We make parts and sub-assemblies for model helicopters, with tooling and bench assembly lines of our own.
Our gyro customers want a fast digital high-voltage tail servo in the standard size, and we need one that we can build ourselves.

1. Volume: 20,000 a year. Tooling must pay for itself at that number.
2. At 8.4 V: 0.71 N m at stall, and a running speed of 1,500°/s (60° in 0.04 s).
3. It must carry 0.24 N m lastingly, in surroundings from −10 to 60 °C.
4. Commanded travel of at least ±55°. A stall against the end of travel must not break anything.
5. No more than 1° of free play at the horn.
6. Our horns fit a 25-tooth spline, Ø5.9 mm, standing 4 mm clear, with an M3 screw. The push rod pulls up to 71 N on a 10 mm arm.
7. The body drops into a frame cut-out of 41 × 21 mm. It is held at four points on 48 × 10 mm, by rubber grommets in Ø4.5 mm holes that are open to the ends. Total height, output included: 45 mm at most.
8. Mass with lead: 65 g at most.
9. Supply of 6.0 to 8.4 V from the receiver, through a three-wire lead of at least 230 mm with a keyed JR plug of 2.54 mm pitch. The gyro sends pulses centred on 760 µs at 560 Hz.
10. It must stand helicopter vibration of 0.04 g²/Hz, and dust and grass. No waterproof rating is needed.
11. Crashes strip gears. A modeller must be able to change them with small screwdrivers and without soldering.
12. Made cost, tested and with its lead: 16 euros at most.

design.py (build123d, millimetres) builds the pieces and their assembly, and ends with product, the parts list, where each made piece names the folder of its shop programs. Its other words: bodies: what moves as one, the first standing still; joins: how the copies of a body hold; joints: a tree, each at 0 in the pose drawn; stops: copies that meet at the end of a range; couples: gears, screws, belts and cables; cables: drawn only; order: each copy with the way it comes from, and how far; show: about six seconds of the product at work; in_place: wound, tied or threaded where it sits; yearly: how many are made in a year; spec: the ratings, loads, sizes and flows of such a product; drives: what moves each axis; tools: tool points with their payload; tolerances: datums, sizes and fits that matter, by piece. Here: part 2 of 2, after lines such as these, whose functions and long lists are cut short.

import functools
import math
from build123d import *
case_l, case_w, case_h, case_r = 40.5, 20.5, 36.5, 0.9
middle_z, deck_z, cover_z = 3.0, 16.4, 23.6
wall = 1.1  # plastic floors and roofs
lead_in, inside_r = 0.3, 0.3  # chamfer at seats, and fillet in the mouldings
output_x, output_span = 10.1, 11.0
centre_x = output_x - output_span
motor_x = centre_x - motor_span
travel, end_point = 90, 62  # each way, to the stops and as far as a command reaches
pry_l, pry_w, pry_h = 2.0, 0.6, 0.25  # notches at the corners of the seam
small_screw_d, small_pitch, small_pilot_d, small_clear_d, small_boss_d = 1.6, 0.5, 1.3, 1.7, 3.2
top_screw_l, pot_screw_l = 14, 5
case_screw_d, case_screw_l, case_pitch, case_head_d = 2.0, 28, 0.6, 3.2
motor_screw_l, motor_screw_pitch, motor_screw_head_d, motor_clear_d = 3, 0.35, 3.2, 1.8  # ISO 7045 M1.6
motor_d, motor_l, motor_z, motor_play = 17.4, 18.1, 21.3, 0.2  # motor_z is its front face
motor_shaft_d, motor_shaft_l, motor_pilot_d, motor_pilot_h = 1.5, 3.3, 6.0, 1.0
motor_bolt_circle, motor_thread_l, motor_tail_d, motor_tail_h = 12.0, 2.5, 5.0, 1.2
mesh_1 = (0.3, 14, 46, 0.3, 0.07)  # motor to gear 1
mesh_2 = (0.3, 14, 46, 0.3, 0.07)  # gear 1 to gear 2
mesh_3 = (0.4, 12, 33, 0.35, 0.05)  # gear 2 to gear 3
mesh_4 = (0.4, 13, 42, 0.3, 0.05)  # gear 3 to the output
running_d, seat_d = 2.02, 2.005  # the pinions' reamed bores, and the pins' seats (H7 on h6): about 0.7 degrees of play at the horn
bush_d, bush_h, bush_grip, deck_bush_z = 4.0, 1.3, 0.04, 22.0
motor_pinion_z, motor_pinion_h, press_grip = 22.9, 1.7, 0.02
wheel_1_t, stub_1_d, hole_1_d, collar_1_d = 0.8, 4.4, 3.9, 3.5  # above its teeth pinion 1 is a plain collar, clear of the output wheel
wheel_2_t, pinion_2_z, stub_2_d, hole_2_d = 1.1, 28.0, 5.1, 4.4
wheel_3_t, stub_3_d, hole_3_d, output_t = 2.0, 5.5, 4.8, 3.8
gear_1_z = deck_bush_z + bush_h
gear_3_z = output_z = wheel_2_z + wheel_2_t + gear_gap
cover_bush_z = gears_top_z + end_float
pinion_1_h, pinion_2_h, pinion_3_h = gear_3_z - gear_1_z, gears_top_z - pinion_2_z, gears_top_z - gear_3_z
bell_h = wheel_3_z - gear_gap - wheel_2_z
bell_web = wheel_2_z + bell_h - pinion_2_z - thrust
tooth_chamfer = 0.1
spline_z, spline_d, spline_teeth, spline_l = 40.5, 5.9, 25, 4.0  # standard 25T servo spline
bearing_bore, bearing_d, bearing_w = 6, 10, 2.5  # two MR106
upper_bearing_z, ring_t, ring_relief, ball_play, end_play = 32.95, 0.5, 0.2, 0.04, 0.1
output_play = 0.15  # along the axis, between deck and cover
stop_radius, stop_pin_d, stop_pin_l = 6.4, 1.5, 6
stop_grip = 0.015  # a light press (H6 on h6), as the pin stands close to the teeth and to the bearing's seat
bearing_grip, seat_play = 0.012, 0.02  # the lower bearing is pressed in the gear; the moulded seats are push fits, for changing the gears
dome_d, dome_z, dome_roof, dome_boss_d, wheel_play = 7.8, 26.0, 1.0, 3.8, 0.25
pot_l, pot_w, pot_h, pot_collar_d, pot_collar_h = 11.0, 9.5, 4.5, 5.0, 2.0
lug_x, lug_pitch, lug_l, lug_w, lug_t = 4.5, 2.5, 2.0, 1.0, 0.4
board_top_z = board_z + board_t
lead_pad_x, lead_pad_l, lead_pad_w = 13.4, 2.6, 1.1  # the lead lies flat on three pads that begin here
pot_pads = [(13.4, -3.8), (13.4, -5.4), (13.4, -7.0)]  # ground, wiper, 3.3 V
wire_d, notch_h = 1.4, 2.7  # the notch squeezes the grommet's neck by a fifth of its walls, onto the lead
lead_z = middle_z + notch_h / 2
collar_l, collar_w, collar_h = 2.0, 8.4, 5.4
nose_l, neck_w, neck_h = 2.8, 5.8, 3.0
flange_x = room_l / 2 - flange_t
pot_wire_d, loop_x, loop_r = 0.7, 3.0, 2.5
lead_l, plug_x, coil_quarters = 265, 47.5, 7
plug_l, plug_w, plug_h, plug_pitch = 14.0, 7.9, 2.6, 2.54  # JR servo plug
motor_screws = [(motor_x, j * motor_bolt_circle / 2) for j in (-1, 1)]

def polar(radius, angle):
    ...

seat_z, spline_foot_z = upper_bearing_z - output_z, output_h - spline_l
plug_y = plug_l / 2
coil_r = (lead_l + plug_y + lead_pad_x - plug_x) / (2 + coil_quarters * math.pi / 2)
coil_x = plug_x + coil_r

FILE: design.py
def lead_wire(side, colour):
    """One wire of the flat lead: from its pad through the grommet and the coil to its socket in the plug."""
    y = side * wire_d
    way = [([lead_pad_x + lead_in, y, board_top_z + wire_d / 2], [1, 0, 0]), ([flange_x, y, lead_z], [1, 0, 0]), ([case_l / 2 + 2 * (collar_l + nose_l), y, lead_z], [1, 0, 0])]
    for k in range(2 * coil_quarters + 1):
        angle = k * math.pi / 4
        dx, dy = polar(coil_r - y, angle - math.pi / 2)
        way.append(([coil_x + dx, coil_r + dy, lead_z + (plug_h / 2 - lead_z) * k / (2 * coil_quarters)], [*polar(1, angle), 0]))
    way.append(([plug_x + side * plug_pitch, plug_y - 1, plug_h / 2], [0, -1, 0]))
    return {"d": wire_d, "finish": colour, "through": [["case", *point] for point in way]}


def pot_wire(side, pad, colour):
    """From a lug of the potentiometer to its pad, in a loop that lets the board be soldered outside the case."""
    lug, end = [output_x + lug_x, side * lug_pitch, motor_z - pot_h - lug_l], [*pad, board_top_z]
    loop = [([x, lug[1] + share * (end[1] - lug[1]), (lug[2] + end[2]) / 2 + rise], heading) for x, share, rise, heading in
            ((loop_x + loop_r, 0.3, loop_r, [-1, 0, 0]), (loop_x, 0.55, 0, [0, 0, -1]), (loop_x + loop_r, 0.8, -loop_r, [1, 0, 0]))]
    return {"d": pot_wire_d, "finish": colour, "through": [["case", *point] for point in ((lug, [0, 0, -1]), *loop, (end, [0, 0, -1]))]}


def made(folder, material, finish):
    return {"folder": folder, "material": material, "finish": finish}


def screw(name, d, pitch, length):
    """A negative pitch forms its own thread."""
    return {"bought": name, "material": "steel", "finish": "blackened steel", "threads": [{"male": True, "d": d, "pitch": pitch, "from": [0, 0, 0], "to": [0, 0, -length]}]}


def hinge(name, x, z, **more):
    return {"name": name, "type": "hinge", "on": "case", "moves": name, "at": [x, 0, z], "axis": [0, 0, 1], **more}


def couple(follows, drive, mesh, between):
    return {"follows": follows, "drive": drive, "ratio": -mesh[2] / mesh[1], "between": between}


def bore(x, z, d, size=None, position=None):
    """A round feature on the centre line, with the limits that it has."""
    return {"at": [x, 0, z], "d": d, **({"size": size} if size else {}), **({"position": position} if position else {})}


def height(x, y, z, place):
    return {"at": [x, y, z], "place": place}


def pinion_limits(stub_d, stub_z, length):
    """The stub is ground on a mandrel through the bore."""
    face_x = running_d / 2 + 3 * tooth_chamfer
    return {"datums": [[0, 0, stub_z], [face_x, 0, 0]], "features": [bore(0, stub_z, running_d, [-0.008, 0.01]), bore(0, stub_z, stub_d, position=0.01), height(face_x, 0, length, 0.02)]}


def wheel_limits(stub_d, hole_z):
    """The teeth are hobbed on a mandrel through the broached hole."""
    return {"features": [bore(0, hole_z, stub_d - 2 * press_grip, position=0.02)]}


def from_above(*copies, travel=20):
    return {"put": list(copies), "from": [0, 0, 1], "travel": travel}


def from_below(*copies, travel=20):
    return {"put": list(copies), "from": [0, 0, -1], "travel": travel}


MOTOR = "coreless DC motor 17.4 x 18.1, shaft 1.5, 7.4 V, 21800 rpm, stall 9.98 mN m at 3.15 A"
POTENTIOMETER = "servo potentiometer 5k linear, 220 degrees, 1 mN m to turn, shaft 3 with two flats, two fixing ears"
BEARING = "ball bearing MR106 6 x 10 x 2.5"  # about 215 N static; a stall against a 10 mm horn puts 150 N on either
NYLON, HARD_ALUMINIUM, PINION_STEEL = "PA6-GF30", "aluminium 7075-T6", "case-hardening steel 16MnCr5"
CASE_BLACK, HARD_GREY = "#2b3034 plastic", "#55565a anodised aluminium"
# Limits of the seats in deck and cover: a knurled bush always grips, and the other seats run from 0.02 tight to 0.06 free
moulded_fit, pocket_fit, bush_fit, moulded_position, moulded_height = [-0.04, 0.04], [-0.045, 0.045], [-0.06, 0.02], 0.04, 0.04
stall_torque, top_speed = 0.71, 1500  # at 8.4 V: 7.22 kg cm, and 60 degrees in 0.04 s

product = {
    "name": "JX PDI-HV5808MG digital coreless hobby servo",
    "yearly": 20000,
    "pieces": {
        "Middle case": made("middle_case", "aluminium 6063-T6", "#c8283c anodised aluminium"),
        "Gear deck": made("gear_deck", NYLON, CASE_BLACK),
        "Top cover": made("top_cover", NYLON, CASE_BLACK),
        "Bottom cover": made("bottom_cover", NYLON, CASE_BLACK),
        "Label": made("label", "PET", "#f4527c plastic"),
        "Motor pinion": made("motor_pinion", "brass C360", "brass"),
        "First pinion": made("pinion_1", PINION_STEEL, "blackened steel"),
        "First wheel": made("wheel_1", HARD_ALUMINIUM, HARD_GREY),
        "Second pinion": made("pinion_2", PINION_STEEL, "blackened steel"),
        "Second wheel": made("wheel_2", HARD_ALUMINIUM, HARD_GREY),
        "Third pinion": made("pinion_3", PINION_STEEL, "blackened steel"),
        "Third wheel": made("wheel_3", HARD_ALUMINIUM, HARD_GREY),
        "Output gear": made("output_gear", HARD_ALUMINIUM, "aluminium"),  # hard-anodised, but for the masked spline and seats
        "Drive insert": made("drive_insert", "acetal (POM)", "black plastic"),
        "Pin bush": made("pin_bush", "brass C360", "brass"),
        "Control board": made("control_board", "FR4", "red"),
        "Motor insulator": made("motor_insulator", "card", "#3f5a50 card"),
        "Grommet": made("grommet", "rubber NBR", "black rubber"),
        "Motor stator": {"bought": MOTOR, "material": "steel, nickel plated", "finish": "nickel", "grams": 19.5,
                         "threads": [{"male": False, "d": small_screw_d, "pitch": motor_screw_pitch, "from": [0, y, 0], "to": [0, y, -motor_thread_l]} for _, y in motor_screws]},
        "Motor rotor": {"bought": MOTOR, "material": "copper", "finish": "copper", "grams": 2.5},
        "Potentiometer": {"bought": POTENTIOMETER, "material": "PBT-GF30", "finish": "black plastic", "grams": 1.2},
        "Potentiometer shaft": {"bought": POTENTIOMETER, "material": "PBT-GF30", "finish": "black plastic", "grams": 0.2},
        "Upper bearing inner ring": {"bought": BEARING, "material": "bearing steel 100Cr6", "finish": "steel", "grams": 0.2},
        "Upper bearing outer ring": {"bought": BEARING, "material": "bearing steel 100Cr6", "finish": "steel", "grams": 0.4},
        "Lower bearing inner ring": {"bought": BEARING, "material": "bearing steel 100Cr6", "finish": "steel", "grams": 0.2},
        "Lower bearing outer ring": {"bought": BEARING, "material": "bearing steel 100Cr6", "finish": "steel", "grams": 0.4},
        "Centre pin": {"bought": "hardened and ground dowel pin 2 h6 x 12", "material": "bearing steel 100Cr6", "finish": "steel"},
        "Gear pin": {"bought": "hardened and ground dowel pin 2 h6 x 8", "material": "bearing steel 100Cr6", "finish": "steel"},
        "Stop pin": {"bought": "hardened and ground dowel pin 1.5 h6 x 6", "material": "hardened steel", "finish": "steel"},
        "Top screw": screw("thread-forming screw for plastics 1.6 x 14, six-lobe pan head", small_screw_d, -small_pitch, top_screw_l),
        "Case screw": screw("thread-forming screw for plastics 2 x 28, cross pan head", case_screw_d, -case_pitch, case_screw_l),
        "Potentiometer screw": screw("thread-forming screw for plastics 1.6 x 5, cross pan head", small_screw_d, -small_pitch, pot_screw_l),
        "Motor screw": {"bought": "ISO7045 M1.6x3"},  # set with medium thread lock, which is not drawn
        "Potting": {"bought": "neutral-cure silicone potting compound", "material": "silicone", "finish": "black rubber"},
        "Plug": {"bought": "JR servo plug, 3 sockets at 2.54 mm, 3 A lasting and 5 A briefly, on a flat lead 22 AWG x 265 mm", "material": "PBT-GF30", "finish": "black plastic", "grams": 0.6},
    },
    "bodies": {
        "case": ["Middle case-1"],
        "output": ["Output gear-1", "Stop pin-1", "Drive insert-1", "Potentiometer shaft-1", "Upper bearing inner ring-1", "Lower bearing outer ring-1"],
        "third gear": ["Third pinion-1", "Third wheel-1"],
        "second gear": ["Second pinion-1", "Second wheel-1"],
        "first gear": ["First pinion-1", "First wheel-1"],
        "rotor": ["Motor rotor-1", "Motor pinion-1"],
    },
    "joins": [
        ["Motor pinion-1", "Motor rotor-1", "press"],
        ["First pinion-1", "First wheel-1", "press"],
        ["Second pinion-1", "Second wheel-1", "press"],
        ["Third pinion-1", "Third wheel-1", "press"],
        ["Stop pin-1", "Output gear-1", "press"],
        ["Drive insert-1", "Output gear-1", "press"],
        ["Lower bearing outer ring-1", "Output gear-1", "press"],
        ["Pin bush-1", "Gear deck-1", "press"],
        ["Pin bush-2", "Top cover-1", "press"],
        ["Pin bush-3", "Top cover-1", "press"],
        ["Label-1", "Top cover-1", "glue"],
        ["Motor insulator-1", "Motor stator-1", "glue"],
        ["Control board-1", "Motor stator-1", "solder"],
        ["Potting-1", "Control board-1", "glue"],
    ],
    "joints": [
        hinge("output", output_x, output_z, range=[-travel, travel]),
        hinge("third gear", centre_x, gear_3_z),
        hinge("second gear", motor_x, pinion_2_z),
        hinge("first gear", centre_x, gear_1_z),
        hinge("rotor", motor_x, motor_z),
    ],
    "stops": [{"joint": "output", "at": end, "between": ["Stop pin-1", "Top cover-1"]} for end in (-travel, travel)],
    "couples": [
        couple("third gear", "output", mesh_4, ["Third pinion-1", "Output gear-1"]),
        couple("second gear", "third gear", mesh_3, ["Second pinion-1", "Third wheel-1"]),
        couple("first gear", "second gear", mesh_2, ["First pinion-1", "Second wheel-1"]),
        couple("rotor", "first gear", mesh_1, ["Motor pinion-1", "First wheel-1"]),
    ],
    # 95.9 : 1 at 90% a mesh, lead and bridge included: the motor's 11.3 mN m and 24700 rpm at 8.4 V give 0.71 N m and 258 rpm; a third of stall is the lasting load
    # The speed is the running speed, as servos are rated. The lasting load puts 4.5 W in the winding: about 105 C in still air of 25 C, or in the rotor's wash at 60 C; beyond that U1 cuts back
    "drives": [{"joint": "output", "by": ["Motor stator-1", "Motor rotor-1"], "rated": round(stall_torque / 3, 2), "peak": stall_torque, "speed": top_speed, "brake": False}],
    "tools": [{"on": "Output gear-1", "at": [output_x, 0, spline_z], "payload_kg": 2.4}],  # the lasting pull on a 10 mm horn; with no horn fitted it stands on the axis
    # Supply: 6.0 to 8.4 V from the receiver, 3.6 A at stall, by the red and brown wires to J1 and the H-bridge.
    # 3.3 V, 15 mA, from U2 on the board: controller U1 and the potentiometer.
    # Motor: H-bridge Q1 to Q4, its two tags soldered into the board at M1.
    # Potentiometer: three wires to RV1's pads, read by U1's AIN4.
    # Motor temperature: thermistor R16 under the motor's back, read by U1's AIN5.
    # Command: 760 us pulses at 560 Hz by the orange wire, through Q7 to U1's timer. There is no brake, fuse or stop button.
    # U1's firmware closes the loop and keeps the end points, leaves 50 us between the bridge's two ways and limits the motor's heat; it is not written here
    "cables": [
        lead_wire(1, "#ff9a3c plastic"),
        lead_wire(0, "#e8323c plastic"),
        lead_wire(-1, "#6b3a2a plastic"),
        pot_wire(1, pot_pads[0], "black plastic"),
        pot_wire(0, pot_pads[1], "white plastic"),
        pot_wire(-1, pot_pads[2], "red plastic"),
    ],
    "order": [
        {"put": ["Gear deck-1"]},
        from_above("Pin bush-1"),
        from_below("Potentiometer-1", "Potentiometer shaft-1"),
        from_below("Potentiometer screw-1", "Potentiometer screw-2"),
        {"group": "motor", "steps": [{"put": ["Motor stator-1", "Motor rotor-1"]}, from_above("Motor pinion-1"), from_below("Motor insulator-1")]},
        from_below("@motor"),
        from_above("Motor screw-1", "Motor screw-2"),
        from_below("Middle case-1"),  # heat-conducting paste fills the cradle's 0.05 gap; it is not drawn
        # the lead is threaded through the grommet, soldered and potted while the board is outside the case
        {"group": "board", "steps": [{"put": ["Control board-1"]}, from_above("Grommet-1"), {"put": ["Potting-1"], "in_place": "poured"}]},
        from_below("@board"),
        from_above("Plug-1"),  # it comes with the board, on its lead
        from_above("Centre pin-1", "Gear pin-1"),  # pins and teeth are greased; the grease is not drawn
        {"group": "gear 1", "steps": [{"put": ["First pinion-1"]}, from_below("First wheel-1")]},
        from_above("@gear 1"),
        {"group": "gear 2", "steps": [{"put": ["Second wheel-1"]}, from_above("Second pinion-1")]},
        from_above("@gear 2"),
        {"group": "output", "steps": [{"put": ["Output gear-1"]}, from_above("Stop pin-1"), from_below("Drive insert-1"),
                                      from_below("Lower bearing inner ring-1", "Lower bearing outer ring-1")]},
        from_above("@output"),
        {"group": "gear 3", "steps": [{"put": ["Third wheel-1"]}, from_below("Third pinion-1")]},
        from_above("@gear 3"),
        from_above("Upper bearing inner ring-1", "Upper bearing outer ring-1"),
        {"group": "cover", "steps": [{"put": ["Top cover-1"]}, from_below("Pin bush-2", "Pin bush-3")]},
        from_above("@cover"),
        from_above("Top screw-1", "Top screw-2"),
        from_below("Bottom cover-1"),
        from_below("Case screw-1", "Case screw-2", "Case screw-3", "Case screw-4", travel=32),
        from_above("Label-1"),
    ],
    "show": [{"move": {"output": angle}, "seconds": seconds} for angle, seconds in
             ((45, 0.7), (-45, 1.0), (12, 0.4), (-8, 0.3), (5, 0.3), (end_point, 0.9), (-end_point, 1.6), (0, 0.8))],
    # the moulds are cut steel-safe and corrected from first shots, so that the three axes lie within 0.02 of their places in deck and cover
    "tolerances": {
        "First pinion": pinion_limits(stub_1_d, wheel_1_t / 2, pinion_1_h),
        "Second pinion": pinion_limits(stub_2_d, bell_web / 2, pinion_2_h),
        "Third pinion": pinion_limits(stub_3_d, pinion_3_h - wheel_3_t / 2, pinion_3_h),
        "First wheel": wheel_limits(stub_1_d, wheel_1_t / 2),
        "Second wheel": wheel_limits(stub_2_d, bell_h - bell_web / 2),
        "Third wheel": wheel_limits(stub_3_d, wheel_3_t / 2),
        "Pin bush": {"datums": [[bush_d / 2 - 2 * lead_in, 0, 0]], "features": [bore(0, bush_h / 2, seat_d, "JS7"), height(bush_d / 2 - 2 * lead_in, 0, bush_h, 0.02)]},
        "Output gear": {"datums": [[(bearing_d - ring_t) / 2, 0, bearing_w]],
                        "features": [bore(0, bearing_w / 2, bearing_d - bearing_grip, "JS5"), bore(0, seat_z + bearing_w / 2, bearing_bore, "h6", 0.02),
                                     bore(stop_radius, output_t / 2, stop_pin_d - stop_grip, "H6"), height((bearing_bore + ring_t) / 2, 0, seat_z, 0.03)]},
        "Gear deck": {"datums": [[0, (case_w - pry_w) / 2, cover_z], [centre_x, 0, deck_bush_z + lead_in]],
                      "features": [bore(centre_x, deck_bush_z + lead_in, bush_d - bush_grip, bush_fit),
                                   bore(motor_x, motor_z + wall / 2, motor_pilot_d + seat_play, moulded_fit, moulded_position),
                                   bore(motor_x, pinion_2_z - 1, seat_d, moulded_fit, moulded_position),
                                   bore(output_x, output_z + 1, bearing_bore - seat_play, moulded_fit, moulded_position),
                                   height(centre_x, 0, deck_bush_z, moulded_height), height(motor_x - dome_boss_d / 2 + lead_in, 0, pinion_2_z, moulded_height),
                                   height(output_x + (bearing_bore + ring_t) / 2, 0, output_z, moulded_height)]},
        "Top cover": {"datums": [[0, (case_w - pry_w) / 2, cover_z], [centre_x, 0, cover_bush_z + bush_h / 2]],
                      "features": [bore(centre_x, cover_bush_z + bush_h / 2, bush_d - bush_grip, bush_fit),
                                   bore(motor_x, cover_bush_z + bush_h / 2, bush_d - bush_grip, bush_fit, moulded_position),
                                   bore(output_x, upper_bearing_z + 1, bearing_d + seat_play, pocket_fit, moulded_position),
                                   *(height(x + bush_d / 3, 0, cover_bush_z + bush_h, moulded_height) for x in (centre_x, motor_x)),
                                   height(output_x + (bearing_d - ring_t) / 2, 0, upper_bearing_z + bearing_w + output_play, moulded_height)]},
    },
    # the mass includes about 4 g of lead, which is drawn only; watts is the draw at the lasting load
    "spec": {"grams": 58.4, "size": [None, None, spline_z], "volts": 8.4, "watts": 10, "use": "vehicle", "celsius": [-10, 60], "g2_per_hz": 0.04,
             "mates": [["Output gear-1", "M3"]],
             # the stall torque, and the push rod's pull that gives it on a 10 mm horn
             "loads": [{"joint": "output", "newton_metres": stall_torque},
                       {"on": "Output gear-1", "newtons": 100 * stall_torque, "way": [1, 0, 0], "at": [output_x, 0, spline_z]}]},
}
